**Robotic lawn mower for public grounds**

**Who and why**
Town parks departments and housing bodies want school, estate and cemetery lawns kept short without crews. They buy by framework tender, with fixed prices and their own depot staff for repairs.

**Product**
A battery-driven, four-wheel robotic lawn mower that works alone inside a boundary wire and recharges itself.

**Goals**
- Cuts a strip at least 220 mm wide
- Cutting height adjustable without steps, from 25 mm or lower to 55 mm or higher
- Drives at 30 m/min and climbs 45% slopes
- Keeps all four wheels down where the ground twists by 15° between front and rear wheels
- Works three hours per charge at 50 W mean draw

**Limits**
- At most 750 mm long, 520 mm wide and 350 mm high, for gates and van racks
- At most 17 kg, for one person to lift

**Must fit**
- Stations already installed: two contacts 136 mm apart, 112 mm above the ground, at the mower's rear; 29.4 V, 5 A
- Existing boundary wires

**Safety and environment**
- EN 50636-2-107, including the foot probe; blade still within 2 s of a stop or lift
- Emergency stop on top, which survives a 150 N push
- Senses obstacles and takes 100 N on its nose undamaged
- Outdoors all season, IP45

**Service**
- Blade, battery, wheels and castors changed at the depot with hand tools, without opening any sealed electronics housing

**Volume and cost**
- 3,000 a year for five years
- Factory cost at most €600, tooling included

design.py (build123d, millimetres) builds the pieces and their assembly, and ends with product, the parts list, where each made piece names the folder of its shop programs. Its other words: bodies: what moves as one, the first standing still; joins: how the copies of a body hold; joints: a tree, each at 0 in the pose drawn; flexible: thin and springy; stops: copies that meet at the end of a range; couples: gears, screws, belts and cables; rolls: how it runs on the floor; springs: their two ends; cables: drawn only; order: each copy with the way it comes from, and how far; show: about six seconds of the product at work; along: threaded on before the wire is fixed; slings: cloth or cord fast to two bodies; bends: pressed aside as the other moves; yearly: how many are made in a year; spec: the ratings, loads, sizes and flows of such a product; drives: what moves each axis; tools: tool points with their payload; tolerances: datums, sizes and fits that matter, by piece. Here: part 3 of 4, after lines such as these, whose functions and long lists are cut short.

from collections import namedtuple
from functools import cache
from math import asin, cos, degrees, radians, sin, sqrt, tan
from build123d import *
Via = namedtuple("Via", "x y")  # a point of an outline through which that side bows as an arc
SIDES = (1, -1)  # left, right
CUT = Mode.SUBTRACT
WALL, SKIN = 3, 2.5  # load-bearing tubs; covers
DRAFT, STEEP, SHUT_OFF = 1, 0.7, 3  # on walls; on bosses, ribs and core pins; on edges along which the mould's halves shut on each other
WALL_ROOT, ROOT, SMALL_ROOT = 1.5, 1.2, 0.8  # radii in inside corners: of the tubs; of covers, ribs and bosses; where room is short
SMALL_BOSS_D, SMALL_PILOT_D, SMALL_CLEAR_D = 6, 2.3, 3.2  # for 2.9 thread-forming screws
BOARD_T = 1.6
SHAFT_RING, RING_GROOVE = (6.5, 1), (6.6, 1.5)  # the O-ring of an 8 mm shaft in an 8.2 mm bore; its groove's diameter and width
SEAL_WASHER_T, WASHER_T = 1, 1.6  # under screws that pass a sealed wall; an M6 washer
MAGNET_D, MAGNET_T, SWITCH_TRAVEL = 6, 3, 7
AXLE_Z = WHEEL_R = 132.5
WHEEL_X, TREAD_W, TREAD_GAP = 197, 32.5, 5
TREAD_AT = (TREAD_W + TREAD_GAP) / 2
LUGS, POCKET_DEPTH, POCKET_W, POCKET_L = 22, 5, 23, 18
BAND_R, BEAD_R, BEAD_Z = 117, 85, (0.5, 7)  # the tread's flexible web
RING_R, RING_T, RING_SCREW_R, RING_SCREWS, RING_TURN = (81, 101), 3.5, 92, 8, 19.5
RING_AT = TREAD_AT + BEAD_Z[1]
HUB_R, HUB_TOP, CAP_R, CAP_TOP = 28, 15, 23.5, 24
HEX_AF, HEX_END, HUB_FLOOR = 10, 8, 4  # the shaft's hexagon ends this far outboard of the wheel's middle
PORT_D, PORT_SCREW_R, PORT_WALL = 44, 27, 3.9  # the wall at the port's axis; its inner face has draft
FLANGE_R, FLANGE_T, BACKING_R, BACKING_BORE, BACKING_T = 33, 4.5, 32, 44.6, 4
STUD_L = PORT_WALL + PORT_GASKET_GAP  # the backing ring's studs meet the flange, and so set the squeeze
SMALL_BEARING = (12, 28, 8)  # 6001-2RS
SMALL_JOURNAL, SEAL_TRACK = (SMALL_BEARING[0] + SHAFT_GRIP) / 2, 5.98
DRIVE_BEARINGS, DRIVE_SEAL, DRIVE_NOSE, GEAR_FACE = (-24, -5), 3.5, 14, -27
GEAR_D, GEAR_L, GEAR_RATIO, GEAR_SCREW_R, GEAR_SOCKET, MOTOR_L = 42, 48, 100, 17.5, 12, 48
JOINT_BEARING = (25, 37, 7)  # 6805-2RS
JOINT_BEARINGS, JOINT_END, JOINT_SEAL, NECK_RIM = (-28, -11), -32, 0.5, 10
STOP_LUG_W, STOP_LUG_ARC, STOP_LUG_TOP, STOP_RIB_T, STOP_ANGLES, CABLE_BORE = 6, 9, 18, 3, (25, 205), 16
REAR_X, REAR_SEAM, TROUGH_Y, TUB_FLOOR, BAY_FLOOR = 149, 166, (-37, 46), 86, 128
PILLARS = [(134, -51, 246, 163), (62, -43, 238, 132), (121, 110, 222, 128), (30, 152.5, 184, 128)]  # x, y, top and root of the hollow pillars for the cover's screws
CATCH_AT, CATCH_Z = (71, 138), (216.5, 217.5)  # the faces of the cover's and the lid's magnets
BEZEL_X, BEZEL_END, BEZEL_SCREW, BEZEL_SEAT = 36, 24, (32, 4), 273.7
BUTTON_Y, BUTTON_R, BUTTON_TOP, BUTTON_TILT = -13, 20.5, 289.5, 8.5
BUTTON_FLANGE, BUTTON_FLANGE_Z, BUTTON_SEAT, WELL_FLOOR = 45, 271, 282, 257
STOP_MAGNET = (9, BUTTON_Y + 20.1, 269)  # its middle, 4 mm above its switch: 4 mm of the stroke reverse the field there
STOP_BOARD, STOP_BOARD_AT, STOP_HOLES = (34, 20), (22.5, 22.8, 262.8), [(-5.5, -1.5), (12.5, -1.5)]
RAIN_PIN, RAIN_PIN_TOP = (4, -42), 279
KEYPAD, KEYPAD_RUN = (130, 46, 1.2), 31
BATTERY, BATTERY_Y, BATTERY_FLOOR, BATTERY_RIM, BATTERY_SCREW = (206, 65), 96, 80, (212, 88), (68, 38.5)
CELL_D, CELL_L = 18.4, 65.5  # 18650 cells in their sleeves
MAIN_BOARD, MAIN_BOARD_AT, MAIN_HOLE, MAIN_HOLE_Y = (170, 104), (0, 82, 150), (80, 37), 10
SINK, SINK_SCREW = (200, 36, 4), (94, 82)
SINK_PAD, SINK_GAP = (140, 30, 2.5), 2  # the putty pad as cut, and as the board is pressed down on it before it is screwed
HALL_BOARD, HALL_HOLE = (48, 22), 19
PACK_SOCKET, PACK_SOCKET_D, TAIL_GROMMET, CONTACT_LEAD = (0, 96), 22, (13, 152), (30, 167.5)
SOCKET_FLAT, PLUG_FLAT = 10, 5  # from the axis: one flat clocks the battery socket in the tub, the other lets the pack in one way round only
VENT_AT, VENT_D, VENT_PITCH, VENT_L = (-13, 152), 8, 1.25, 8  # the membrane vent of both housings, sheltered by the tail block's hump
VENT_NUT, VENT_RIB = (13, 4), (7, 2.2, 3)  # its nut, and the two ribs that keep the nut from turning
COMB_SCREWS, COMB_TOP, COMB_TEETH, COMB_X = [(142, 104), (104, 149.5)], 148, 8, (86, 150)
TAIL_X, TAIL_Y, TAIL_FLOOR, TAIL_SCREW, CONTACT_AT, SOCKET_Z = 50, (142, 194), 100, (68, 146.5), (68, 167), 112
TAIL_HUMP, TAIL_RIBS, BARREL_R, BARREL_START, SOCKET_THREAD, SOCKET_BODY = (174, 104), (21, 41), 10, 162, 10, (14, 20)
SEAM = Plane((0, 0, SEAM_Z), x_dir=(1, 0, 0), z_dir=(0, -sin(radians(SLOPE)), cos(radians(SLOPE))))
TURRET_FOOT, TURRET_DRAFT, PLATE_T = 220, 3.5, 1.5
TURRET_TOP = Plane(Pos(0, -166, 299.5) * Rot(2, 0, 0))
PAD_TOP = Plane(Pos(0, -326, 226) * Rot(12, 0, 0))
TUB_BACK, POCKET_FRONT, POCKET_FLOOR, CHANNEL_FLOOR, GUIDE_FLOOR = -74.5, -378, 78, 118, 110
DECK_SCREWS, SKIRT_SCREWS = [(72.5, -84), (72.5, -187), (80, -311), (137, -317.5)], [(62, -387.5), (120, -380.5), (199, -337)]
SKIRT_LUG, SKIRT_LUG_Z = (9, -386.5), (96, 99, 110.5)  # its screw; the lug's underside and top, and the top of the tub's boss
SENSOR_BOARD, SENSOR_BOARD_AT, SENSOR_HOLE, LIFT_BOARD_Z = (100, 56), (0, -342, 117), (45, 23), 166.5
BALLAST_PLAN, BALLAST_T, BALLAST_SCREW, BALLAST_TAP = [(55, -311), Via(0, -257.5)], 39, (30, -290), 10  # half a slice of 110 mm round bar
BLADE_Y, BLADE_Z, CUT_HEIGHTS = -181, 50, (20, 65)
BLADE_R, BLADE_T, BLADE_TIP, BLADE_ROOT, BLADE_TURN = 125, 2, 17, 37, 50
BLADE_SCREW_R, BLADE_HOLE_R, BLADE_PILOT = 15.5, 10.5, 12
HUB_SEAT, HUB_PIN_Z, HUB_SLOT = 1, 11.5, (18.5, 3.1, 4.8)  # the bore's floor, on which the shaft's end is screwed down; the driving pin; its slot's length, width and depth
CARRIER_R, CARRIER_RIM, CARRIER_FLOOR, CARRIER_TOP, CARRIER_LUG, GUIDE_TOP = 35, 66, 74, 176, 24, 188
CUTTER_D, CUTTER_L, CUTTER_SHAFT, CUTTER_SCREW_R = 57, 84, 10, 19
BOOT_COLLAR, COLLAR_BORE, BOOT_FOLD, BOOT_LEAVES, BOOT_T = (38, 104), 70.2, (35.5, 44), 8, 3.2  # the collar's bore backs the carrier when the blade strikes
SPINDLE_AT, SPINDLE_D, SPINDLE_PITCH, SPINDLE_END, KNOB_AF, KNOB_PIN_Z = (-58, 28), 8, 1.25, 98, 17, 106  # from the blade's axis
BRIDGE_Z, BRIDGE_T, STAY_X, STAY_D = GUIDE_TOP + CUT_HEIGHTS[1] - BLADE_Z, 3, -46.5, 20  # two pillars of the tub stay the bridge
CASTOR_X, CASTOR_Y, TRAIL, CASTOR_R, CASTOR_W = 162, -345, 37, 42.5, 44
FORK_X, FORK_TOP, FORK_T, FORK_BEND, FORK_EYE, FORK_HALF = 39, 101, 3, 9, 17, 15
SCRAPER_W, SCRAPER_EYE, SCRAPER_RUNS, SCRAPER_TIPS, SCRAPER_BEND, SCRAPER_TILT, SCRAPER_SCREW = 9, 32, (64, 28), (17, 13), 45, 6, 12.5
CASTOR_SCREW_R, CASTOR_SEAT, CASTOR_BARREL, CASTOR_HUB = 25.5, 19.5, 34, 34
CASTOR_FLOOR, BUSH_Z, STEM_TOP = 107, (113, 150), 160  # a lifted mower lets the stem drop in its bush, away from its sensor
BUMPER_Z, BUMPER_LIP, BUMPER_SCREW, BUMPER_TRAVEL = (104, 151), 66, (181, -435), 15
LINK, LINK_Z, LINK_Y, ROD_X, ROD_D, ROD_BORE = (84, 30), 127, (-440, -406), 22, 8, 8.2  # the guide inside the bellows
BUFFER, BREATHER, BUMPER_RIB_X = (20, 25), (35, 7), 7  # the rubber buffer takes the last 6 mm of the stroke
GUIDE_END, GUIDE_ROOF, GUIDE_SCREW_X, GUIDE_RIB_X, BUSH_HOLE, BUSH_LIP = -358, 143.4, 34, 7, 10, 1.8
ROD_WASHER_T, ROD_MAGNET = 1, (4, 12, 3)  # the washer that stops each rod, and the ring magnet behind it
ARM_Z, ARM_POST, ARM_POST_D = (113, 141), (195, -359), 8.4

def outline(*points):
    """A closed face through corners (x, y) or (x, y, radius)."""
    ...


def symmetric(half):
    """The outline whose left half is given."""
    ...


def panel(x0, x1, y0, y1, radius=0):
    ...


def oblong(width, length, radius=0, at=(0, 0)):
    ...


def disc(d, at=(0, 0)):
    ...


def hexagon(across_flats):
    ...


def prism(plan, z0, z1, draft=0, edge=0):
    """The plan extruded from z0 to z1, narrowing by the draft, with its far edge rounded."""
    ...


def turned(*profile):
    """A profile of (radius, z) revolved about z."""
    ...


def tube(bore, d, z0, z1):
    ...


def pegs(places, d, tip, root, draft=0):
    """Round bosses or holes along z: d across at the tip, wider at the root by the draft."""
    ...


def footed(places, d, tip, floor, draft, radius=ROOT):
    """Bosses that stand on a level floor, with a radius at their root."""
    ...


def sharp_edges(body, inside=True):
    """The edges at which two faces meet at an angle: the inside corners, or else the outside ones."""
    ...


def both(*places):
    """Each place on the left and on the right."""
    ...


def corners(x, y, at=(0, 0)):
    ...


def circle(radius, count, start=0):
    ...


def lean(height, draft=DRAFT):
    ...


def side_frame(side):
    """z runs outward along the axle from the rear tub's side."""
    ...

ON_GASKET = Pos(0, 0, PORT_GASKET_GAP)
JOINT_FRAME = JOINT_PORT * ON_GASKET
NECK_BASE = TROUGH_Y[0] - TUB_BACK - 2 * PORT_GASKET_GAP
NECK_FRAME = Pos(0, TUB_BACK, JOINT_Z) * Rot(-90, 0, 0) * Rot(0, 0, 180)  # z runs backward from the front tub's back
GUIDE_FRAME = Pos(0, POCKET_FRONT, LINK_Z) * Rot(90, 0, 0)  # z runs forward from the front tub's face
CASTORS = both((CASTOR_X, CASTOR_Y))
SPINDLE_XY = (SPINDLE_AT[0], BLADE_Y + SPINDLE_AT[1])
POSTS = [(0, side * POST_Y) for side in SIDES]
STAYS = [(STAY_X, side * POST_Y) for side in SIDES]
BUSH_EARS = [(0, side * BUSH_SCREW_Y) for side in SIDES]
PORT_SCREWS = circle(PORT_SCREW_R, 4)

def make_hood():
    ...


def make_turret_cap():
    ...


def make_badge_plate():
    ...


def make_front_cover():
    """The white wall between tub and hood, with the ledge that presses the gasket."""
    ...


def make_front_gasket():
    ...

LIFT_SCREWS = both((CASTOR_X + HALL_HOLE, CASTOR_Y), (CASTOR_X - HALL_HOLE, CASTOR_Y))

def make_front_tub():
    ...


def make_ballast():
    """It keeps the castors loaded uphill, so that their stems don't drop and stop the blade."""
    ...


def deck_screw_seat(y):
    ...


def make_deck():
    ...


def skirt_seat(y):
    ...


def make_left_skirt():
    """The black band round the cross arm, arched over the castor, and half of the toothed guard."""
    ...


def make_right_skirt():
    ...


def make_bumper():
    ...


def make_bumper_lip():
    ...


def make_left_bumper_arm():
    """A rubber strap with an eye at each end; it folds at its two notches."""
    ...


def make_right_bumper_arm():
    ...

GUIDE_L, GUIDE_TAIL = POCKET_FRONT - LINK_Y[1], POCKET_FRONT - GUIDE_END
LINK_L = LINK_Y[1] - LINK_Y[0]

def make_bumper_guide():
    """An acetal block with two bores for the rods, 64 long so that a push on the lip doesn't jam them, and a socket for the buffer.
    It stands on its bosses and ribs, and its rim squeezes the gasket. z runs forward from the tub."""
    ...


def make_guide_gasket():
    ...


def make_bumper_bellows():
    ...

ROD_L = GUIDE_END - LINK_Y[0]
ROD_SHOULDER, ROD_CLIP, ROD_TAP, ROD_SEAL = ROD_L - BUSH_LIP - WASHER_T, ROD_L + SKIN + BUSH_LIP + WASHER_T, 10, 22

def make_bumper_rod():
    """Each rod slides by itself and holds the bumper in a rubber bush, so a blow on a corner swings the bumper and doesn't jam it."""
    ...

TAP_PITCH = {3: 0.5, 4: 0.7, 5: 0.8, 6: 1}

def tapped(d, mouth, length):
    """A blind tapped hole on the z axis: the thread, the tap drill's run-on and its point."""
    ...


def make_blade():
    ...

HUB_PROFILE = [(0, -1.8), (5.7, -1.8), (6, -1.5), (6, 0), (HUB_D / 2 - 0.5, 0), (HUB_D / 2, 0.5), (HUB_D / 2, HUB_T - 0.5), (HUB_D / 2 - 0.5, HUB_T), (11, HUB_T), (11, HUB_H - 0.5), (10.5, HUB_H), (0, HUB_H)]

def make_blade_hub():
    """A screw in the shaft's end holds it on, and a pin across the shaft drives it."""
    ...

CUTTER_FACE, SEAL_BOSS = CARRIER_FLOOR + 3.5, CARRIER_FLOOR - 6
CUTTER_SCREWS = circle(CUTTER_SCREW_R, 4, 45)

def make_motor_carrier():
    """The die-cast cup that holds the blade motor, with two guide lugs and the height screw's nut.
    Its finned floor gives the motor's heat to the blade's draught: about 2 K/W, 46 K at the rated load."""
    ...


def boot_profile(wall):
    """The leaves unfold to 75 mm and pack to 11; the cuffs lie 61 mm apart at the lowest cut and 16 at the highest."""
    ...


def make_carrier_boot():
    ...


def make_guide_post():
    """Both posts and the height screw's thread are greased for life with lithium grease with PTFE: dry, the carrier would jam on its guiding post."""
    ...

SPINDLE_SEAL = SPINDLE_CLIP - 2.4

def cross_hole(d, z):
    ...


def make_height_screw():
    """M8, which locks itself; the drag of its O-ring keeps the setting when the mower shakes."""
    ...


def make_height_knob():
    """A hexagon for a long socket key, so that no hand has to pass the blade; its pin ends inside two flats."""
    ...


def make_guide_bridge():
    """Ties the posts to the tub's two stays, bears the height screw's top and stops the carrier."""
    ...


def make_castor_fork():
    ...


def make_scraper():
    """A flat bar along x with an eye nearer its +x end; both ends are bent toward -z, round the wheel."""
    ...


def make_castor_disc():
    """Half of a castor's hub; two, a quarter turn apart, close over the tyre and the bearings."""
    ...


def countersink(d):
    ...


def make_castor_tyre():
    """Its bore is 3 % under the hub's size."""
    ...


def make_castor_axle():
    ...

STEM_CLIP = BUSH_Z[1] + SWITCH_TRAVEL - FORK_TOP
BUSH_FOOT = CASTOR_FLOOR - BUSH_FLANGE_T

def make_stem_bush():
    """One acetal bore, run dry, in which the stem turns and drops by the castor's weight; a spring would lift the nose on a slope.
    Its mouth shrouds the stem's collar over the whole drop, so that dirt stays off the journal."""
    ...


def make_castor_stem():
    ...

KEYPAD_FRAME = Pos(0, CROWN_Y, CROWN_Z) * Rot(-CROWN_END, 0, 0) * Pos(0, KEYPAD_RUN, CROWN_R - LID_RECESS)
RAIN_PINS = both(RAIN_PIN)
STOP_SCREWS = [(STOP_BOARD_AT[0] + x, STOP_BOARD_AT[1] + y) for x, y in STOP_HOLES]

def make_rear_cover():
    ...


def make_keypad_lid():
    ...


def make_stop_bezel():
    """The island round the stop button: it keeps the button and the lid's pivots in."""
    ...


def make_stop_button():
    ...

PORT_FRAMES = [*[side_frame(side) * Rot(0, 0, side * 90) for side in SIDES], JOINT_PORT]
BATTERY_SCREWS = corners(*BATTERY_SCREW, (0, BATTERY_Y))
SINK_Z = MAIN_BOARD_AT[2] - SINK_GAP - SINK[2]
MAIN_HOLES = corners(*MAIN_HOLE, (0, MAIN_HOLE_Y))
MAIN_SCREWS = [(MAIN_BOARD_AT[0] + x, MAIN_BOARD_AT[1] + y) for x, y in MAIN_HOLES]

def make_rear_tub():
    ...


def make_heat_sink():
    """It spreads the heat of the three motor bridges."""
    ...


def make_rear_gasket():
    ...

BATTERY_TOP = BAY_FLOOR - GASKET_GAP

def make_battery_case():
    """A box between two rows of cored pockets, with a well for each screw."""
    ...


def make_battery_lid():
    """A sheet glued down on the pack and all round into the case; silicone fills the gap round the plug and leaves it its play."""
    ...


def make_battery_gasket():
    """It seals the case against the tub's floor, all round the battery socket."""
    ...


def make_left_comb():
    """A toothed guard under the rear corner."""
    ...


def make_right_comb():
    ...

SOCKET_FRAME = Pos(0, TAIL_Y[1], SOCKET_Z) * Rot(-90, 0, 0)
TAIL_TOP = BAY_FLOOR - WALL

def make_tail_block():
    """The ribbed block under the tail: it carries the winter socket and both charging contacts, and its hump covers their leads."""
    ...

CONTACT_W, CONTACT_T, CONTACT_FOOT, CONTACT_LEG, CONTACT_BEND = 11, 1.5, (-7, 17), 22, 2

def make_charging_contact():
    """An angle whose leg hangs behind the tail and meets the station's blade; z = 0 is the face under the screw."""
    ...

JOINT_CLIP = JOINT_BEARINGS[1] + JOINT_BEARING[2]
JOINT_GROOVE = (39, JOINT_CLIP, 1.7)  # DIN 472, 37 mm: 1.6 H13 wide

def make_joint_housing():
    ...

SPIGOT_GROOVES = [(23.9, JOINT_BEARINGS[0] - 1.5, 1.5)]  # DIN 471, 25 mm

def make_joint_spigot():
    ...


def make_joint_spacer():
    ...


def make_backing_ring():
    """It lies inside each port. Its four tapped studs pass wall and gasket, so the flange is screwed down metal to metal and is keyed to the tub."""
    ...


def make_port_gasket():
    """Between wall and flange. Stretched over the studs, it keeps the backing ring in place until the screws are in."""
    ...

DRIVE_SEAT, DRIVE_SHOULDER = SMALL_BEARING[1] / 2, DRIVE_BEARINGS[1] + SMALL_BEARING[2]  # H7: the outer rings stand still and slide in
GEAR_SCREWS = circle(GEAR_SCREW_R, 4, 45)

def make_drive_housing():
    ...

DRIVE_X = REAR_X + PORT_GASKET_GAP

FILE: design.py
SHAFT_ENDS = (GEAR_FACE - GEAR_SOCKET + 1, WHEEL_X + HEX_END - DRIVE_X)
SHAFT_HEXES, SHAFT_D, SHAFT_TAP = (12, 24), 15, 12
SHAFT_COLLAR = (DRIVE_BEARINGS[0] + SMALL_BEARING[2], DRIVE_BEARINGS[1] - 0.1)
SHAFT_PROFILE = [(0, SHAFT_ENDS[0]), (4.8, SHAFT_ENDS[0]), (SMALL_JOURNAL, SHAFT_ENDS[0] + 1.2), (SMALL_JOURNAL, SHAFT_COLLAR[0]), (SHAFT_D / 2, SHAFT_COLLAR[0]),
                 (SHAFT_D / 2, SHAFT_COLLAR[1]), (SMALL_JOURNAL, SHAFT_COLLAR[1]), (SMALL_JOURNAL, DRIVE_SHOULDER), (SEAL_TRACK, DRIVE_SHOULDER + 0.5), (SEAL_TRACK, SHAFT_ENDS[1] - 1.2), (4.8, SHAFT_ENDS[1]), (0, SHAFT_ENDS[1])]


def make_wheel_shaft():
    """A hexagon at each end: a straight one for the gearbox, and one for the wheel that tapers like its moulded socket.
    The outer bearing slides over the seal's track, and a fitting sleeve leads the seal over the hexagon."""
    with BuildPart() as shaft:
        add(turned(*SHAFT_PROFILE))
        for end, length, taper in zip(SHAFT_ENDS, (SHAFT_HEXES[0], -SHAFT_HEXES[1]), (0, STEEP)):
            add(tube(0, 14, end, end + length) - prism(hexagon(HEX_AF + 2 * lean(abs(length), taper)), end + length, end, taper), mode=CUT)
        add(tapped(5, SHAFT_ENDS[1], -SHAFT_TAP), mode=CUT)
    return shaft.part


RING_HOLES = circle(RING_SCREW_R, RING_SCREWS)
RIM_PILLARS, PILLAR_D, PILLAR_BORE, PILLAR_TOP = circle(77, RING_SCREWS), 13, 7.6, 12  # hollow pillars that stiffen the barrel
DISH = [(RING_R[0] + 1.5, -22), (68, -22), (HUB_R - 1, -5), (0, -5)]  # the middle of the dish's wall


def make_rim():
    inner, outer = RING_R
    bead, end, web, rib_top = TREAD_AT + BEAD_Z[0], RING_AT, WALL / 2, -14
    # Barrel for the treads' beads, two drums on a web; then dish and hub
    drums = [(inner + 0.9, end), (inner + 3.4, end), (inner + 3.7, web, SMALL_ROOT), (outer - 2.6, web, ROOT), (outer - 2.3, bead), (outer - 0.3, bead), (outer, 0), (outer - 0.3, -bead), (outer - 2.3, -bead),
              (outer - 2.6, -web, ROOT), (inner + 3.7, -web, SMALL_ROOT), (inner + 3.4, -end), (inner + 0.6, -end), (inner + 0.4, -23.7, ROOT)]
    dish = [(67.5, -23.7, 12), (HUB_R - 1, -6.7, 9), (9, -6.7, WALL_ROOT), (8.8, -15), (0, -15), (0, HEX_END + HUB_FLOOR), (8.4, HEX_END + HUB_FLOOR), (8.8, -3.3, WALL_ROOT),
            (HUB_R - 3 - lean(HUB_TOP + 3.3), -3.3, WALL_ROOT), (HUB_R - 3, HUB_TOP), (HUB_R - 0.3, HUB_TOP, 1), (HUB_R, -3.5, WALL_ROOT), (68.3, -20.3, 9), (inner + 0.3, -20.3, 2)]
    post = pegs(RIM_PILLARS[:1], PILLAR_D, PILLAR_TOP, DISH[0][1] + 1, STEEP)[0]
    room = prism(disc(PILLAR_BORE + 2 * lean(end + PILLAR_TOP - WALL, STEEP)), -end, PILLAR_TOP - WALL, STEEP, ROOT)
    with BuildPart() as rim:
        add(Rot(0, 0, 180 / RING_SCREWS) * turned(*drums, *dish))
        add([Rot(0, 0, k * 360 / RING_SCREWS) * post for k in range(RING_SCREWS)])
        fillet(sharp_edges(rim.part), SMALL_ROOT)
        add([Rot(0, 0, 60 * k) * prism(panel(7.5, 52, -1.3, 1.3), -5, rib_top, DRAFT) & dish_side() for k in range(6)])
        fillet(sharp_edges(rim.part).filter_by(lambda edge: edge.center().Z > rib_top + 0.1), ROOT)
        add(footed(RING_HOLES, 8, end, web, STEEP, 0.6) + footed(RING_HOLES, 8, -end, -web, STEEP, 0.6))
        add([Pos(*place) * room for place in RIM_PILLARS], mode=CUT)
        add(pegs(RING_HOLES, 2.9, 0, end, STEEP) + pegs(RING_HOLES, 2.9, 0, -end, STEEP) + pegs([(0, 0)], 5.5, 0, 20), mode=CUT)
        add(prism(hexagon(HEX_AF + 0.04 + 2 * lean(SHAFT_HEXES[1], STEEP)), HEX_END - SHAFT_HEXES[1], HEX_END, STEEP), mode=CUT)
    return rim.part


def dish_side():
    """All that lies inboard of the dish."""
    return turned(*DISH, (0, -60), (DISH[0][0], -60))


def tread_pockets(reach=2):
    """U-shaped pockets that open to each side in turn, drawn so far beyond the tread."""
    w, edge = POCKET_W / 2, TREAD_W / 2
    shape = symmetric([(w + 0.6, edge + 1), (w - 3, edge - POCKET_L, 8)])
    pocket = Plane.YZ * prism(shape, WHEEL_R - POCKET_DEPTH, WHEEL_R + reach)
    return [[Rot(0, 0, (k + half / 2) * 360 / LUGS) * Rot(180 * half, 0, 0) * pocket for k in range(LUGS)] for half in (0, 1)]


def make_tread():
    w, (low, high) = TREAD_W / 2, BEAD_Z
    with BuildPart() as tread:
        add(turned((BEAD_R, low), (104, low, 5), (BAND_R, -5, 4), (BAND_R + 1.5, -w), (WHEEL_R, -w), (WHEEL_R, w), (BAND_R, w, 1), (BAND_R - 1.5, high + 1.5, 3), (104, high), (BEAD_R, high)))
        add([pocket for side in tread_pockets() for pocket in side], mode=CUT)
        add(pegs(RING_HOLES, 8.4, low - 1, high + 1), mode=CUT)
    return tread.part


def make_rim_ring():
    inner, outer = RING_R
    with BuildPart() as ring:
        add(turned((inner, 0), (outer, 0), (outer - 0.2, RING_T, 1.2), (inner + 0.2, RING_T, 1)))
        add(pegs(RING_HOLES, 4.4, 0, RING_T) + pegs(circle(RING_SCREW_R, RING_SCREWS, 180 / RING_SCREWS), 3, RING_T - 1.5, RING_T, 2), mode=CUT)
        add([Pos(*place, RING_T) * countersink(4) for place in RING_HOLES], mode=CUT)
    return ring.part


CAP_GRIP = 0.4  # the soft cap's collar is so much over its seat


def make_hub_cap():
    r = HUB_R - 3
    with BuildPart() as cap:
        add(turned((0, CAP_TOP - 0.4), (CAP_R - 3, CAP_TOP - 0.4), (CAP_R - 2.6, CAP_TOP), (CAP_R + 0.4, CAP_TOP, 1.5), (CAP_R + 0.8, HUB_TOP + 2), (r + 1.4, HUB_TOP + 1.6), (r + 1.5, HUB_TOP), (r + CAP_GRIP, HUB_TOP),
                   (r + CAP_GRIP - lean(7), HUB_TOP - 7), (r - 0.6, HUB_TOP - 8), (r - 2, HUB_TOP - 8), (CAP_R - 1.6, CAP_TOP - 2.4, 0.6), (0, CAP_TOP - 2.4)))
    return cap.part


# ---- Circuit boards, bare
def board(size, holes):
    with BuildPart() as plate:
        extrude(oblong(*size, 2), BOARD_T)
        add(pegs(holes, SMALL_CLEAR_D, 0, BOARD_T), mode=CUT)
    return plate.part


def make_main_board():
    return board(MAIN_BOARD, MAIN_HOLES)


def make_sensor_board():
    return board(SENSOR_BOARD, corners(*SENSOR_HOLE))


def make_stop_board():
    return board(STOP_BOARD, STOP_HOLES)


def make_hall_board():
    return board(HALL_BOARD, both((HALL_HOLE, 0)))


# ---- Springs, as fitted
BUMPER_SPRING = {"wire": 1, "outer": 15, "active_coils": 6, "free_length": 48, "fitted_length": LINK_L - BUSH_LIP - WASHER_T}
BUTTON_SPRING = {"wire": 0.9, "outer": 14, "active_coils": 6, "free_length": 34, "fitted_length": BUTTON_SEAT - WELL_FLOOR}


def coil(spring):
    with BuildPart() as body:
        add(tube(spring["outer"] - 2 * spring["wire"], spring["outer"], 0, spring["fitted_length"]))
    return body.part


def make_bumper_spring():
    return coil(BUMPER_SPRING)


def make_button_spring():
    return coil(BUTTON_SPRING)


# ---- Bought parts
def screw(d, length, head, key, point=0.12):
    """A shank under a head whose profile runs from its rim to its top; the key is a hexagon socket's size."""
    top = head[-1][1] if head else 0
    with BuildPart() as body:
        add(turned((0, -length), (d / 2 - min(point, 0.4) * d, -length), (d / 2, point * d - length), (d / 2, 0), *head, (0, top)))
        add(prism(hexagon(key), top, top - 0.4 * d), mode=CUT)
    return body.part


def cap_screw(d, length):
    r = {3: 2.75, 4: 3.5, 5: 4.25}[d]
    return screw(d, length, [(r, 0), (r, 0.9 * d), (0.9 * r, d)], {3: 2.5, 4: 3, 5: 4}[d])


def button_screw(d, length):
    r = {3: 2.85, 4: 3.8, 5: 4.75, 6: 5.25}[d]
    return screw(d, length, [(r, 0), (r, 0.08 * d), Via(0.8 * r, 0.35 * d), (0.45 * r, 0.55 * d)], {3: 2, 4: 2.5, 5: 3, 6: 4}[d])


def tapping_screw(d, length):
    return screw(d, length, [(0.95 * d, 0), (0.95 * d, 0.48 * d), (0.62 * d, 0.83 * d)], 0.65 * d, 0.8)


def countersunk_screw(d, length):
    """Its origin is the middle of the head's top."""
    with BuildPart() as body:
        add(turned((0, -length), (0.3 * d, -length), (d / 2, 0.4 * d - length), (d / 2, -d / 2), (d, 0), (0, 0)))
        add(prism(hexagon(0.7 * d), 0, -0.5 * d), mode=CUT)
    return body.part


def nut(d, across_flats, height):
    with BuildPart() as body:
        extrude(hexagon(across_flats), height)
        add(tube(0, d, 0, height), mode=CUT)
    return body.part


def bearing_rings(size):
    bore, d, width = size
    step = bore + 0.32 * (d - bore)
    return tube(bore, step, 0, width), turned((step / 2 + 0.05, 0.3), (d / 2 - 0.16 * (d - bore), 0.3), (d / 2 - 0.16 * (d - bore), 0), (d / 2, 0), (d / 2, width), (d / 2 - 0.16 * (d - bore), width), (d / 2 - 0.16 * (d - bore), width - 0.3), (step / 2 + 0.05, width - 0.3))


def shaft_seal(d, outside):
    """7 wide; its air side lies on z = 0."""
    r, h = d / 2, (outside - d) / 2
    case = [(0.93, 0), (1, 0.1), (1, 0.9), (0.93, 1), (0.76, 1), (0.72, 0.95), (0.72, 0.28)]
    lip = [(0.3, 0.28), (0.25, 0.42), (0.36, 0.8), (0.3, 0.95), (0.23, 0.95), (0, 0.72), (0.205, 0.28), (0.22, 0)]
    return turned(*[(r + a * h, b * 7) for a, b in case], *[(r + a * 7, b * 7) for a, b in lip])


def circlip(bore, d, thickness, gap):
    with BuildPart() as clip:
        add(tube(bore, d, 0, thickness))
        extrude(panel(0, d, -gap / 2, gap / 2), thickness, mode=CUT)
    return clip.part


def shaft_circlip(bore, d, thickness, lug):
    """With the two lugs, so high, that the pliers spread."""
    with BuildPart() as clip:
        add(circlip(bore, d, thickness, lug / 2))
        add([prism(panel(bore / 2, bore / 2 + lug, *sorted((side * lug / 4, side * lug)), lug / 4), 0, thickness) & tube(0, bore + 2 * lug, 0, thickness) for side in SIDES])
    return clip.part


def o_ring(bore, cord):
    with BuildPart() as ring:
        Torus((bore + cord) / 2, cord / 2)
    return ring.part


def grommet(hole, bore):
    """For a wall that lies between z = 0 and WALL."""
    r = hole / 2
    return turned((bore / 2, -1.5), (r - 0.3, -1.5), (r + 0.8, -0.4), (r + 0.8, 0), (r, 0), (r, WALL), (r + 2, WALL), (r + 2, WALL + 1.5, 0.8), (bore / 2, WALL + 1.5))


def rod_bush():
    """For a wall that lies between z = 0 and SKIN; each lip is 2 thick, and is squeezed by a washer."""
    r = BUSH_HOLE / 2
    return turned((3, -2), (r + 2, -2, 0.8), (r + 2, 0), (r, 0), (r, SKIN), (r + 1, SKIN), (r + 1, SKIN + 0.8), (r, SKIN + 2), (3, SKIN + 2))


def cable_tie(r):
    """A steel band with its ball lock, drawn tight into rubber of that radius."""
    with BuildPart() as tie:
        add(tube(2 * r - 0.5, 2 * r + 0.1, 0, 4.6))
        extrude(panel(r, r + 3, -3, 3, 0.8), 4.6)
    return tie.part


GEAR_BACK = GEAR_FACE - GEAR_L
MOTOR_BACK = GEAR_BACK - MOTOR_L


def wheel_gearbox():
    """The ring gear with its pilot and four M3 holes."""
    r = GEAR_D / 2
    with BuildPart() as box:
        add(turned((11.5, DRIVE_BEARINGS[0]), (13.95, DRIVE_BEARINGS[0]), (13.95, GEAR_FACE), (r, GEAR_FACE), (r, GEAR_BACK), (4, GEAR_BACK), (4, GEAR_BACK + 3), (17, GEAR_BACK + 3), (17, GEAR_FACE - 12), (11.5, GEAR_FACE - 12)))
        add(pegs(GEAR_SCREWS, 3, GEAR_FACE - 10.5, GEAR_FACE), mode=CUT)
    return box.part


def wheel_gearbox_output():
    """The planet carriers and the hexagon socket."""
    with BuildPart() as output:
        add(turned((0, GEAR_BACK + 12), (2.7, GEAR_BACK + 12), (2.7, GEAR_BACK + 3.2), (16.8, GEAR_BACK + 3.2), (16.8, GEAR_FACE - 12.1), (11.45, GEAR_FACE - 12.1), (11.45, GEAR_FACE), (0, GEAR_FACE)))
        add(prism(hexagon(HEX_AF + 0.05), GEAR_FACE, GEAR_FACE - GEAR_SOCKET), mode=CUT)
    return output.part


def motor_case(d, back, face, shaft, rotor):
    return turned((shaft / 2 + 0.03, face), (d / 2, face), (d / 2, back + 1.5), (d / 2 - 1.5, back), (0, back), (0, back + 3), (shaft / 2 + 0.03, back + 3), (shaft / 2 + 0.03, back + 9), (rotor / 2 + 0.5, back + 9), (rotor / 2 + 0.5, face - 7), (shaft / 2 + 0.03, face - 7))


def motor_rotor(back, face, shaft, rotor, end):
    return turned((0, back + 3.1), (shaft / 2, back + 3.1), (shaft / 2, back + 9.1), (rotor / 2, back + 9.1), (rotor / 2, face - 7.1), (shaft / 2, face - 7.1), (shaft / 2, end), (0, end))


def blade_motor():
    """Its face lies on z = 0 and its shaft points along +z."""
    with BuildPart() as case:
        add(motor_case(CUTTER_D, -CUTTER_L, 0, CUTTER_SHAFT, 30))
        add(tube(CUTTER_SHAFT + 0.06, 21.9, 0, 2))
        add(pegs(CUTTER_SCREWS, 4, -8, 0), mode=CUT)
    return case.part


CUTTER_END, CUTTER_TAP = CUTTER_FACE - BLADE_Z - BLADE_T - HUB_SEAT, 8


def blade_rotor():
    """Its shaft has a tapped end and a hole for the driving pin."""
    with BuildPart() as rotor:
        add(motor_rotor(-CUTTER_L, 0, CUTTER_SHAFT, 30, CUTTER_END))
        chamfer(rotor.faces().sort_by(Axis.Z)[-1].edges(), 0.5)
        add([tube(0, 4, CUTTER_END - CUTTER_TAP, CUTTER_END), cross_hole(3, CUTTER_END + HUB_SEAT - HUB_PIN_Z)], mode=CUT)
    return rotor.part


PACK_H = BATTERY_TOP - BATTERY_FLOOR - SKIN - 5


def battery_pack():
    """Fourteen cells in two layers on a tray, under their protection board and its plug."""
    with BuildPart() as pack:
        extrude(oblong(3 * CELL_L, 3 * CELL_D, 4), 2)
        for column in (-1, 0, 1):
            with BuildSketch(Plane.YZ.offset(column * CELL_L)):
                with Locations((0, 1.5 + CELL_D)), GridLocations(CELL_D, CELL_D, 3 if column else 1, 2):
                    Circle(CELL_D / 2 + 0.2)
            extrude(amount=CELL_L / 2 - 0.5, both=True)
        extrude(Pos(0, 0, PACK_H - 2) * oblong(2 * CELL_L, 2 * CELL_D + 6, 2), 2)
        add(turned((0, PACK_H), (7, PACK_H), (7, PACK_H + 11), (6, PACK_H + 13), (0, PACK_H + 13)))
        add(Plane.XZ * prism(outline((PLUG_FLAT, PACK_H), (8, PACK_H), (8, PACK_H + 13), (PLUG_FLAT - 1, PACK_H + 13), (PLUG_FLAT, PACK_H + 11)), -7, 7), mode=CUT)
    return pack.part


def pack_socket():
    """Its flange lies under z = 0; the pack's plug finds its funnel as the case is lifted into place."""
    r = PACK_SOCKET_D / 2
    with BuildPart() as socket:
        add(turned((9, -1.2), (r + 2, -1.2), (r + 2, 0), (r, 0), (r, 9), (0, 9), (0, 7), (7.3, 7), (7.3, 1)))
        add(Plane.XZ * prism(outline((PLUG_FLAT + 2, -1.2), (9, -1.2), (9, 7), (PLUG_FLAT + 0.3, 7), (PLUG_FLAT + 0.3, 1)), -6, 6))
        add(prism(panel(SOCKET_FLAT, r + 1, -r, r), 0, 9), mode=CUT)
    return socket.part


def membrane_vent():
    """Its sealing ring lies under z = 0; air passes the membrane in its head and the four windows in its cap."""
    r = VENT_D / 2
    with BuildPart() as vent:
        add(turned((0, -7), (5.3, -7, 1), (5.3, 0), (r, 0), (r, VENT_L), (2, VENT_L), (2, -3.5), (0, -3.5)))
        add(prism(hexagon(11), -0.5, -3.5) - tube(0, 4, -3.5, 0))
        add([Rot(0, 0, 90 * k) * prism(panel(4, 6, -1.5, 1.5), -4.3, -5.5) for k in range(4)], mode=CUT)
    return vent.part


def winter_socket():
    """It goes in from inside; its back is moulded over the joints of its three leads."""
    (d, length), r = SOCKET_BODY, SOCKET_THREAD / 2
    return turned((0, -SKIN - length), (d / 2, -SKIN - length, 2), (d / 2, -SKIN), (r, -SKIN), (r, 3.5), (2.8, 3.5), (2.8, -6), (0, -6))


def socket_cap():
    return turned((0, -1.5), (2.7, -1.5), (3, -0.5), (3, 3.5), (7, 3.5), (7, 5.5, 1.5), (0, 5.5))


# ---- Places
def up(x, y, z):
    return Pos(x, y, z)


def down(x, y, z):
    """For a screw that goes in from below, or a piece that hangs."""
    return Pos(x, y, z) * Rot(180, 0, 0)


def wheel_frame(side):
    return Pos(side * WHEEL_X, 0, AXLE_Z) * Rot(0, side * 90, 0) * Rot(0, 0, RING_TURN)


def castor_frame(place, side):
    """z runs along a castor's axle, toward that side."""
    return Pos(place[0], place[1] + TRAIL, CASTOR_R) * Rot(SCRAPER_TILT, 0, 0) * Rot(0, 0, 90) * Rot(side * 90, 0, 0)


FLIP = Rot(180, 0, 0)
DRIVES = [side_frame(side) * ON_GASKET for side in SIDES]
WHEELS = [wheel_frame(side) for side in SIDES]
WHEEL_FACES = [wheel * turn for wheel in WHEELS for turn in (Pos(), FLIP)]
FORK_FACES = [castor_frame(place, side) for place in CASTORS for side in SIDES]
CASTOR_HALVES = [face * Rot(0, 0, 90 * (k % 2 == k // 2)) for k, face in enumerate(FORK_FACES)]
CUTTER = Pos(0, BLADE_Y)
BLADE_FRAME = Pos(0, BLADE_Y, BLADE_Z) * Rot(0, 0, BLADE_TURN)
HUB_FRAME = BLADE_FRAME * Pos(0, 0, BLADE_T)
ALL_PORTS = [*PORT_FRAMES, NECK_FRAME]
BUSH_SCREWS = [(x + dx, y + dy) for x, y in CASTORS for dx, dy in BUSH_EARS]
GUIDE_WALL = WALL + lean(170 - LINK_Z + 3)
ROD_FRAMES = [Pos(x, GUIDE_END, LINK_Z) * Rot(90, 0, 0) for x, in both((ROD_X,))]

if __name__ == "__main__":
    small_inner, small_outer = bearing_rings(SMALL_BEARING)
    joint_inner, joint_outer = bearing_rings(JOINT_BEARING)
    long_screw, short_screw, board_screw = tapping_screw(4.2, 19), tapping_screw(4.2, 13), tapping_screw(2.9, 9.5)
    ring_screw, castor_screw, port_screw, gear_screw = countersunk_screw(4, 20), countersunk_screw(3.5, 35), cap_screw(4, 14), cap_screw(3, 40)
    m3_screw, m4_screw, blade_screw, m5_screw, m6_screw = button_screw(3, 6), button_screw(4, 10), button_screw(5, 8), button_screw(5, 12), button_screw(6, 16)
    magnet, cross_pin, backing_ring, hall_board = tube(0, MAGNET_D, 0, MAGNET_T), tube(0, 3, 0, 16), make_backing_ring(), make_hall_board()
    m3_seal, m4_seal, m5_seal = (tube(bore, d, 0, SEAL_WASHER_T) for bore, d in ((3.2, 6), (4.5, 7), (5.7, 9)))
    port_gasket, shaft_ring, bush, rod_magnet, rod_clip = make_port_gasket(), o_ring(*SHAFT_RING), rod_bush(), tube(*ROD_MAGNET[:2], 0, ROD_MAGNET[2]), circlip(5, 11, 0.7, 4.1)
    rim, tread, rim_ring, hub_cap, wheel_shaft, drive_housing = make_rim(), make_tread(), make_rim_ring(), make_hub_cap(), make_wheel_shaft(), make_drive_housing()
    gearbox, gearbox_output, drive_seal = wheel_gearbox(), wheel_gearbox_output(), shaft_seal(12, 22)
    stator, rotor = motor_case(GEAR_D, MOTOR_BACK, GEAR_BACK, 5, 22), motor_rotor(MOTOR_BACK, GEAR_BACK, 5, 22, GEAR_BACK + 11)
    fork, scraper, castor_disc, castor_tyre, castor_axle, castor_stem = make_castor_fork(), make_scraper(), make_castor_disc(), make_castor_tyre(), make_castor_axle(), make_castor_stem()
    guide_post, bumper_rod, bumper_spring, contact = make_guide_post(), make_bumper_rod(), make_bumper_spring(), make_charging_contact()
    m4_washer, m5_washer, m6_washer = tube(4.3, 12, 0, ROD_WASHER_T), tube(5.3, 10, 0, 1), tube(6.4, 18, 0, WASHER_T)
    m4_nut, rain_pin, stem_clip = nut(4, 7, 3.2), tube(0, 3, 0, 24), shaft_circlip(11.5, 14.9, 1, 3.3)
    stem_bush, hex_turn = make_stem_bush(), Rot(0, 0, RING_TURN)
    assembly = Compound(children=[
        make_rear_tub(),  # Rear tub-1
        Pos(0, 0, REAR_SEAM) * make_rear_gasket(),  # Rear gasket-1
        make_rear_cover(),  # Rear cover-1
        *[down(x, y, top - WALL) * m4_seal for x, y, top, _ in both(*PILLARS)],  # M4 sealing washer
        *[down(x, y, top - WALL - SEAL_WASHER_T) * long_screw for x, y, top, _ in both(*PILLARS)],  # Cover screw
        make_keypad_lid(),  # Keypad lid-1
        KEYPAD_FRAME * prism(oblong(*KEYPAD[:2], 4), 0, KEYPAD[2]),  # Keypad-1
        make_stop_bezel(),  # Stop bezel-1
        make_stop_button(),  # Stop button-1
        Pos(0, BUTTON_Y, WELL_FLOOR) * make_button_spring(),  # Button spring-1
        Pos(*STOP_MAGNET) * Rot(90, 0, 0) * Pos(0, 0, -MAGNET_T / 2) * magnet,  # Magnet-1
        Pos(*STOP_BOARD_AT) * make_stop_board(),  # Stop board-1
        *[down(x, y, STOP_BOARD_AT[2]) * board_screw for x, y in STOP_SCREWS],  # Board screw
        *[down(x, y, BEZEL_SEAT) * m3_seal for x, y in both(BEZEL_SCREW)],  # M3 sealing washer
        *[down(x, y, BEZEL_SEAT - SEAL_WASHER_T) * board_screw for x, y in both(BEZEL_SCREW)],  # Board screw
        *[down(x, y, RAIN_PIN_TOP) * rain_pin for x, y in RAIN_PINS],  # Rain pin
        Pos(*MAIN_BOARD_AT) * make_main_board(),  # Main board-1
        *[up(x, y, MAIN_BOARD_AT[2] + BOARD_T) * board_screw for x, y in MAIN_SCREWS],  # Board screw
        Pos(0, SINK_SCREW[1], SINK_Z) * make_heat_sink(),  # Heat sink-1
        Pos(0, SINK_SCREW[1], SINK_Z + SINK[2]) * prism(oblong(*SINK_PAD[:2]), 0, SINK_PAD[2]),  # Thermal pad-1
        Pos(*PACK_SOCKET, BAY_FLOOR) * pack_socket(),  # Battery socket-1
        Pos(*PACK_SOCKET, BAY_FLOOR + WALL) * nut(PACK_SOCKET_D, 27, 4),  # Battery socket nut-1
        make_battery_case(),  # Battery case-1
        Pos(0, BATTERY_Y, BATTERY_FLOOR + SKIN) * battery_pack(),  # Battery pack-1
        Pos(0, BATTERY_Y, BATTERY_FLOOR + SKIN + PACK_H) * make_battery_lid(),  # Battery lid-1
        Pos(0, BATTERY_Y, BATTERY_TOP) * make_battery_gasket(),  # Battery gasket-1
        *[down(x, y, BATTERY_TOP - WALL) * short_screw for x, y in BATTERY_SCREWS],  # Case screw
        make_tail_block(),  # Tail block-1
        *[down(x, y, TAIL_TOP) * short_screw for x, y in both(TAIL_SCREW)],  # Case screw
        Pos(*TAIL_GROMMET, BAY_FLOOR) * grommet(10, 4),  # Tail grommet-1
        Pos(*VENT_AT, BAY_FLOOR) * membrane_vent(),  # Membrane vent-1
        Pos(*VENT_AT, BAY_FLOOR + WALL) * nut(VENT_D, *VENT_NUT),  # Vent nut-1
        SOCKET_FRAME * winter_socket(),  # Winter socket-1
        SOCKET_FRAME * nut(SOCKET_THREAD, 13, 2.5),  # Socket nut-1
        SOCKET_FRAME * socket_cap(),  # Socket cap-1
        *[Pos(x, y, TAIL_TOP - CONTACT_T) * contact for x, y in both(CONTACT_AT)],  # Charging contact
        *[down(x, y, TAIL_TOP - CONTACT_T) * m4_screw for x, y in both(CONTACT_AT)],  # M4 screw, thread lock
        *[up(x, y, BAY_FLOOR) * m4_nut for x, y in both(CONTACT_AT)],  # Contact nut
        make_left_comb(),  # Left comb-1
        make_right_comb(),  # Right comb-1
        *[down(x, y, COMB_TOP - WALL) * short_screw for x, y in both(*COMB_SCREWS)],  # Case screw
        *[port * port_gasket for port in ALL_PORTS],  # Port gasket
        *[port * Pos(0, 0, -PORT_WALL) * backing_ring for port in ALL_PORTS],  # Backing ring
        *[port * ON_GASKET * Pos(x, y, FLANGE_T) * m4_seal for port in ALL_PORTS for x, y in PORT_SCREWS],  # M4 sealing washer
        *[port * ON_GASKET * Pos(x, y, FLANGE_T + SEAL_WASHER_T) * port_screw for port in ALL_PORTS for x, y in PORT_SCREWS],  # Port screw, thread lock
        *[drive * drive_housing for drive in DRIVES],  # Drive housing
        *[drive * down(0, 0, DRIVE_SEAL + 7) * drive_seal for drive in DRIVES],  # Drive seal
        *[drive * Pos(0, 0, z) * small_inner for drive in DRIVES for z in DRIVE_BEARINGS],  # Bearing inner ring
        *[drive * Pos(0, 0, z) * small_outer for drive in DRIVES for z in DRIVE_BEARINGS],  # Bearing outer ring
        *[drive * hex_turn * wheel_shaft for drive in DRIVES],  # Wheel shaft
        *[drive * gearbox for drive in DRIVES],  # Wheel gearbox
        *[drive * hex_turn * gearbox_output for drive in DRIVES],  # Wheel gearbox output
        *[drive * stator for drive in DRIVES],  # Wheel motor stator
        *[drive * rotor for drive in DRIVES],  # Wheel motor rotor
        *[drive * Pos(x, y, FLANGE_T) * m3_seal for drive in DRIVES for x, y in GEAR_SCREWS],  # M3 sealing washer

        *[drive * Pos(x, y, FLANGE_T + SEAL_WASHER_T) * gear_screw for drive in DRIVES for x, y in GEAR_SCREWS],  # Gearbox screw, thread lock
        *[wheel * rim for wheel in WHEELS],  # Rim
        *[face * Pos(0, 0, TREAD_AT) * tread for face in WHEEL_FACES],  # Tread
        *[face * Pos(0, 0, RING_AT) * rim_ring for face in WHEEL_FACES],  # Rim ring
        *[face * Pos(x, y, RING_AT + RING_T) * ring_screw for face in WHEEL_FACES for x, y in RING_HOLES],  # Ring screw
        *[wheel * Pos(0, 0, HEX_END + HUB_FLOOR) * m5_washer for wheel in WHEELS],  # Wheel washer
        *[wheel * Pos(0, 0, HEX_END + HUB_FLOOR + 1) * m5_screw for wheel in WHEELS],  # M5 screw, thread lock
        *[wheel * hub_cap for wheel in WHEELS],  # Hub cap
        JOINT_FRAME * make_joint_housing(),  # Joint housing-1
        *[JOINT_FRAME * Pos(0, 0, z) * joint_inner for z in JOINT_BEARINGS],  # Joint bearing inner ring
        *[JOINT_FRAME * Pos(0, 0, z) * joint_outer for z in JOINT_BEARINGS],  # Joint bearing outer ring
        JOINT_FRAME * Pos(0, 0, JOINT_BEARINGS[0] + JOINT_BEARING[2]) * make_joint_spacer(),  # Joint spacer-1
        JOINT_FRAME * Pos(0, 0, JOINT_CLIP) * circlip(32.4, JOINT_GROOVE[0], 1.5, 7),  # Bore circlip-1
        JOINT_FRAME * down(0, 0, JOINT_SEAL + 7) * shaft_seal(28, 40),  # Joint seal-1
        JOINT_FRAME * make_joint_spigot(),  # Joint spigot-1
        JOINT_FRAME * tube(14, CABLE_BORE - 0.1, JOINT_END - 3, NECK_BASE + 5),  # Joint sleeve-1
        JOINT_FRAME * Pos(0, 0, JOINT_BEARINGS[0] - 1.3) * shaft_circlip(SPIGOT_GROOVES[0][0], 29.9, 1.2, 4.4),  # Spigot circlip-1
        make_front_tub(),  # Front tub-1
        SEAM.location * make_front_gasket(),  # Front gasket-1
        make_front_cover(),  # Front cover-1
        make_hood(),  # Hood-1
        TURRET_TOP.location * Pos(0, 0, 0.3 - PLATE_T) * make_turret_cap(),  # Turret cap-1
        PAD_TOP.location * Pos(0, 0, -0.6) * make_badge_plate(),  # Badge plate-1
        make_deck(),  # Deck-1
        make_left_skirt(),  # Left skirt-1
        make_right_skirt(),  # Right skirt-1
        *[down(x, y, deck_screw_seat(y)) * long_screw for x, y in both(*DECK_SCREWS)],  # Cover screw
        *[down(x, y, skirt_seat(y)) * long_screw for x, y in both(*SKIRT_SCREWS)],  # Cover screw
        Pos(*SENSOR_BOARD_AT) * make_sensor_board(),  # Sensor board-1
        *[up(x, y, SENSOR_BOARD_AT[2] + BOARD_T) * board_screw for x, y in corners(*SENSOR_HOLE, SENSOR_BOARD_AT)],  # Board screw
        *[Pos(x, y, LIFT_BOARD_Z) * hall_board for x, y in CASTORS],  # Hall board
        *[up(x, y, LIFT_BOARD_Z + BOARD_T) * board_screw for x, y in LIFT_SCREWS],  # Board screw
        CUTTER * make_motor_carrier(),  # Motor carrier-1
        CUTTER * make_carrier_boot(),  # Carrier boot-1
        CUTTER * Pos(0, 0, BOOT_COLLAR[1] + 0.8) * cable_tie(boot_profile(BOOT_T)[-1][0]),  # Upper boot tie-1
        CUTTER * Pos(0, 0, CARRIER_RIM + 1.2) * cable_tie(boot_profile(BOOT_T)[0][0]),  # Lower boot tie-1
        down(0, BLADE_Y, CUTTER_FACE) * blade_motor(),  # Blade motor stator-1
        Pos(0, BLADE_Y, CUTTER_FACE) * Rot(0, 0, BLADE_TURN) * FLIP * blade_rotor(),  # Blade motor rotor-1
        *[down(x, BLADE_Y + y, CARRIER_FLOOR) * m4_seal for x, y in CUTTER_SCREWS],  # M4 sealing washer
        *[down(x, BLADE_Y + y, CARRIER_FLOOR - SEAL_WASHER_T) * m4_screw for x, y in CUTTER_SCREWS],  # M4 screw, thread lock
        CUTTER * Pos(0, 0, SEAL_BOSS + 0.5) * shaft_seal(CUTTER_SHAFT, 22),  # Blade seal-1
        HUB_FRAME * make_blade_hub(),  # Blade hub-1
        HUB_FRAME * Pos(-8, 0, HUB_PIN_Z) * Rot(0, 90, 0) * cross_pin,  # Hub pin-1
        HUB_FRAME * down(0, 0, HUB_PROFILE[0][1]) * m4_screw,  # Hub screw, thread lock-1
        BLADE_FRAME * make_blade(),  # Blade-1
        *[BLADE_FRAME * down(x, y, 0) * blade_screw for x, y in circle(BLADE_SCREW_R, 4, 45)],  # Blade screw, thread lock
        *[CUTTER * Pos(x, y, GUIDE_FLOOR + WALL) * guide_post for x, y in POSTS],  # Guide post
        *[CUTTER * down(x, y, GUIDE_FLOOR) * m5_seal for x, y in POSTS],  # M5 sealing washer
        *[CUTTER * down(x, y, GUIDE_FLOOR - SEAL_WASHER_T) * m5_screw for x, y in POSTS],  # M5 screw, thread lock
        CUTTER * Pos(0, 0, BRIDGE_Z) * make_guide_bridge(),  # Guide bridge-1
        *[CUTTER * up(x, y, BRIDGE_Z + BRIDGE_T) * m5_screw for x, y in POSTS],  # M5 screw, thread lock
        Pos(*SPINDLE_XY, SPINDLE_END) * make_height_screw(),  # Height screw-1
        Pos(*SPINDLE_XY, SPINDLE_END + SPINDLE_SEAL + RING_GROOVE[1] / 2) * shaft_ring,  # Shaft O-ring-1
        Pos(*SPINDLE_XY, GUIDE_FLOOR + WALL + 0.05) * Rot(0, 0, 180) * circlip(6, 12.3, 0.7, 5.2),  # Height clip-1
        Pos(*SPINDLE_XY, SPINDLE_END) * make_height_knob(),  # Height knob-1
        Pos(SPINDLE_XY[0] - 8, SPINDLE_XY[1], KNOB_PIN_Z) * Rot(0, 90, 0) * cross_pin,  # Knob pin-1
        *[Pos(*place) * stem_bush for place in CASTORS],  # Stem bush
        *[down(x, y, BUSH_FOOT) * board_screw for x, y in BUSH_SCREWS],  # Board screw
        *[Pos(*place, FORK_TOP) * castor_stem for place in CASTORS],  # Castor stem
        *[Pos(*place, FORK_TOP + STEM_CLIP) * stem_clip for place in CASTORS],  # Stem circlip
        *[Pos(*place, STEM_TOP) * magnet for place in CASTORS],  # Magnet
        *[Pos(*place) * fork for place in CASTORS],  # Castor fork
        *[down(*place, FORK_TOP - FORK_T) * m6_screw for place in CASTORS],  # M6 screw, thread lock
        *[face * castor_axle for face in FORK_FACES[::2]],  # Castor axle
        *[face * Pos(0, 0, CASTOR_SEAT - SMALL_BEARING[2]) * small_inner for face in FORK_FACES],  # Bearing inner ring
        *[face * Pos(0, 0, CASTOR_SEAT - SMALL_BEARING[2]) * small_outer for face in FORK_FACES],  # Bearing outer ring
        *[half * castor_disc for half in CASTOR_HALVES],  # Castor disc
        *[face * castor_tyre for face in FORK_FACES[::2]],  # Castor tyre
        *[half * Pos(x, y, CASTOR_W / 2) * castor_screw for half in CASTOR_HALVES for x, y in circle(CASTOR_SCREW_R, 2)],  # Castor screw
        *[face * Pos(0, 0, FORK_X) * scraper for face in FORK_FACES],  # Scraper
        *[face * Pos(0, 0, FORK_X + FORK_T) * m6_screw for face in FORK_FACES],  # M6 screw, thread lock
        *[face * Pos(x, 0, FORK_X + FORK_T) * m3_screw for face in FORK_FACES for x, in both((SCRAPER_SCREW,))],  # Scraper screw, thread lock
        GUIDE_FRAME * make_guide_gasket(),  # Guide gasket-1
        GUIDE_FRAME * make_bumper_guide(),  # Bumper guide-1
        *[GUIDE_FRAME * down(x, 0, -GUIDE_WALL) * long_screw for x, in both((GUIDE_SCREW_X,))],  # Cover screw
        GUIDE_FRAME * Pos(0, 0, GUIDE_L) * tube(0, BUFFER[0], 0, BUFFER[1]),  # Bumper buffer-1
        GUIDE_FRAME * make_bumper_bellows(),  # Bumper bellows-1
        make_bumper(),  # Bumper-1
        *[frame * bumper_rod for frame in ROD_FRAMES],  # Bumper rod
        *[frame * Pos(0, 0, ROD_L - LINK_L) * bumper_spring for frame in ROD_FRAMES],  # Bumper spring
        *[frame * Pos(0, 0, ROD_SEAL + RING_GROOVE[1] / 2) * shaft_ring for frame in ROD_FRAMES],  # Shaft O-ring
        *[frame * Pos(0, 0, ROD_L) * bush for frame in ROD_FRAMES],  # Rod bush
        *[frame * Pos(0, 0, z) * m6_washer for z in (ROD_SHOULDER, ROD_CLIP - WASHER_T) for frame in ROD_FRAMES],  # Bush washer
        *[frame * Pos(0, 0, ROD_CLIP) * Rot(0, 0, 90) * rod_clip for frame in ROD_FRAMES],  # Rod clip
        *[frame * FLIP * m4_washer for frame in ROD_FRAMES],  # Stop washer
        *[frame * down(0, 0, -ROD_WASHER_T) * rod_magnet for frame in ROD_FRAMES],  # Rod magnet
        *[frame * down(0, 0, -ROD_WASHER_T - ROD_MAGNET[2]) * m4_screw for frame in ROD_FRAMES],  # M4 screw, thread lock
        *[down(x, y, CATCH_Z[0]) * magnet for x, y in both(CATCH_AT)],  # Magnet
        *[up(x, y, CATCH_Z[1]) * magnet for x, y in both(CATCH_AT)],  # Magnet
        make_left_bumper_arm(),  # Left bumper arm-1
        make_right_bumper_arm(),  # Right bumper arm-1
        *[down(x, y, ARM_Z[0]) * m4_washer for x, y in both(ARM_POST)],  # Stop washer
        *[down(x, y, ARM_Z[0] - ROD_WASHER_T) * short_screw for x, y in both(ARM_POST)],  # Case screw
        *[up(x, y, SINK_Z + SINK[2]) * short_screw for x, y in both(SINK_SCREW)],  # Case screw
        *[CUTTER * up(x, y, BRIDGE_Z + BRIDGE_T) * short_screw for x, y in STAYS],  # Case screw
        *[down(x, y, SKIRT_LUG_Z[0]) * short_screw for x, y in both(SKIRT_LUG)],  # Case screw
        make_bumper_lip(),  # Bumper lip-1
        *[down(x, y, BUMPER_Z[0]) * long_screw for x, y in both(BUMPER_SCREW)],  # Cover screw
        Pos(0, 0, POCKET_FLOOR + WALL) * make_ballast(),  # Ballast-1
        *[down(x, y, POCKET_FLOOR) * m5_seal for x, y in both(BALLAST_SCREW)],  # M5 sealing washer
        *[down(x, y, POCKET_FLOOR - SEAL_WASHER_T) * m5_screw for x, y in both(BALLAST_SCREW)],  # M5 screw, thread lock
    ])


# ---- The product
def copies(piece, *numbers):
    """Names of copies: single numbers, or (first, last)."""
    return [f"{piece}-{k}" for n in numbers for k in (range(n[0], n[1] + 1) if isinstance(n, tuple) else [n])]


def one(*pieces):
    return [f"{piece}-1" for piece in pieces]


def made(name, material, finish, **more):
    return {name: {"folder": name.lower().replace(" ", "_"), "material": material, "finish": finish, **more}}


def thread(d, pitch, start, end, male=False):
    return {"male": male, "d": d, "pitch": pitch, "from": list(start), "to": list(end)}


def axial(d, z0, z1, places=((0, 0),), male=False):
    return [thread(d, TAP_PITCH.get(d, SPINDLE_PITCH), (x, y, z0), (x, y, z1), male) for x, y in places]


def put(names, way=None, travel=60, **more):
    return {"put": names if isinstance(names, list) else [names], **({"from": list(way), "travel": travel} if way else {}), **more}


def bearing(k):
    return [f"Bearing inner ring-{k}", f"Bearing outer ring-{k}"]


def joint_bearing(k):
    return [f"Joint bearing inner ring-{k}", f"Joint bearing outer ring-{k}"]


ABOVE, BELOW, AHEAD, BEHIND = (0, 0, 1), (0, 0, -1), (0, -1, 0), (0, 1, 0)
WHITE, BLACK, GREY, RUBBER, STEEL = "#f2f2f0 plastic", "#19191b plastic", "#2b2b2e plastic", "black rubber", "stainless steel"
M3, M4, M5, M6, PORT_SCREW, GEAR_SCREW, BLADE_SCREW, HUB_SCREW = (f"{kind} screw, thread lock" for kind in ("Scraper", "M4", "M5", "M6", "Port", "Gearbox", "Blade", "Hub"))
GEAR_MOTOR = "planetary gearbox 42 mm, 100:1, 6 N m, with brushless motor 24 V 40 W and Hall sensor encoder"
CUTTER_MOTOR = "brushless motor 57 mm, 24 V 90 W, 2800 rpm, 0.3 N m, 12 A peak, Hall sensor encoder, thermistor, 10 mm shaft with cross hole and M4 end"
SIDE_NAMES = (("left", 1, 1), ("right", -1, 2))  # name, side, number of its copy


def backing_steps(k, out):
    return [put(f"Backing ring-{k}", path=[[-(STUD_L + 1) * v for v in out], [0, 0, 80]]), put(f"Port gasket-{k}", out, 10)]


def port_washers(k):
    return copies("M4 sealing washer", (4 * k + 5, 4 * k + 8))


def flange_steps(k, out):
    return [put(port_washers(k), out, 35), put(copies(PORT_SCREW, (4 * k - 3, 4 * k)), out, 40)]


def drive_steps(side, k):
    out, back = (side, 0, 0), (-side, 0, 0)
    wheel = [put(f"Rim-{k}")]
    for n, way in ((2 * k - 1, out), (2 * k, back)):
        wheel += [put(f"Tread-{n}", way), put(f"Rim ring-{n}", way), put(copies("Ring screw", (8 * n - 7, 8 * n)), way, 30)]
    shaft = [put(f"Wheel shaft-{k}"), put(bearing(2 * k), out, 70), put(bearing(2 * k - 1), back, 30)]
    drive = [put(f"Drive housing-{k}"), put(f"Drive seal-{k}", back), {"group": f"shaft {k}", "steps": shaft}, put(f"@shaft {k}", back, 100),
             put([f"{piece}-{k}" for piece in ("Wheel gearbox", "Wheel gearbox output", "Wheel motor stator", "Wheel motor rotor")], back, 30),
             put(copies("M3 sealing washer", (4 * k - 1, 4 * k + 2)), out, 15), put(copies(GEAR_SCREW, (4 * k - 3, 4 * k)), out)]
    fit_drive = [*backing_steps(k, out), {"group": f"drive {k}", "steps": drive}, put(f"@drive {k}", out, 135), *flange_steps(k, out)]
    fit_wheel = [{"group": f"wheel {k}", "steps": wheel}, put(f"@wheel {k}", out), put(f"Wheel washer-{k}", out, 30), put(f"{M5}-{k}", out, 30), put(f"Hub cap-{k}", out, 30)]
    return fit_drive, fit_wheel


def castor_steps(k):
    left, right, a, b = (1, 0, 0), (-1, 0, 0), 2 * k - 1, 2 * k
    stem = [put(f"Stem bush-{k}"), put(f"Castor stem-{k}", BELOW), put(f"Stem circlip-{k}", ABOVE, 20), put(f"Magnet-{1 + k}", ABOVE, 20)]
    head = [{"group": f"castor stem {k}", "steps": stem}, put(f"@castor stem {k}", BELOW, 70), put(copies("Board screw", 16 + a, 16 + b), BELOW, 20), put(f"Hall board-{k}", ABOVE, 20)]
    wheel = [put(f"Castor axle-{k}"), put(bearing(4 + a), left, 30), put(bearing(4 + b), right, 30), put(f"Castor disc-{a}", left), put(f"Castor tyre-{k}", right), put(f"Castor disc-{b}", right),
             put(copies("Castor screw", (2 * a - 1, 2 * a)), left), put(copies("Castor screw", (2 * b - 1, 2 * b)), right)]
    leg = [put(f"Castor fork-{k}", BELOW, 20), put(f"{M6}-{k}", BELOW, 25), {"group": f"castor wheel {k}", "steps": wheel}, put(f"@castor wheel {k}", BELOW, 80)]
    for n, way in ((a, left), (b, right)):
        leg += [put(f"Scraper-{n}", way, 6), put([f"{M6}-{2 + n}", *copies(M3, (2 * n - 1, 2 * n))], way, 20)]
    return head, leg
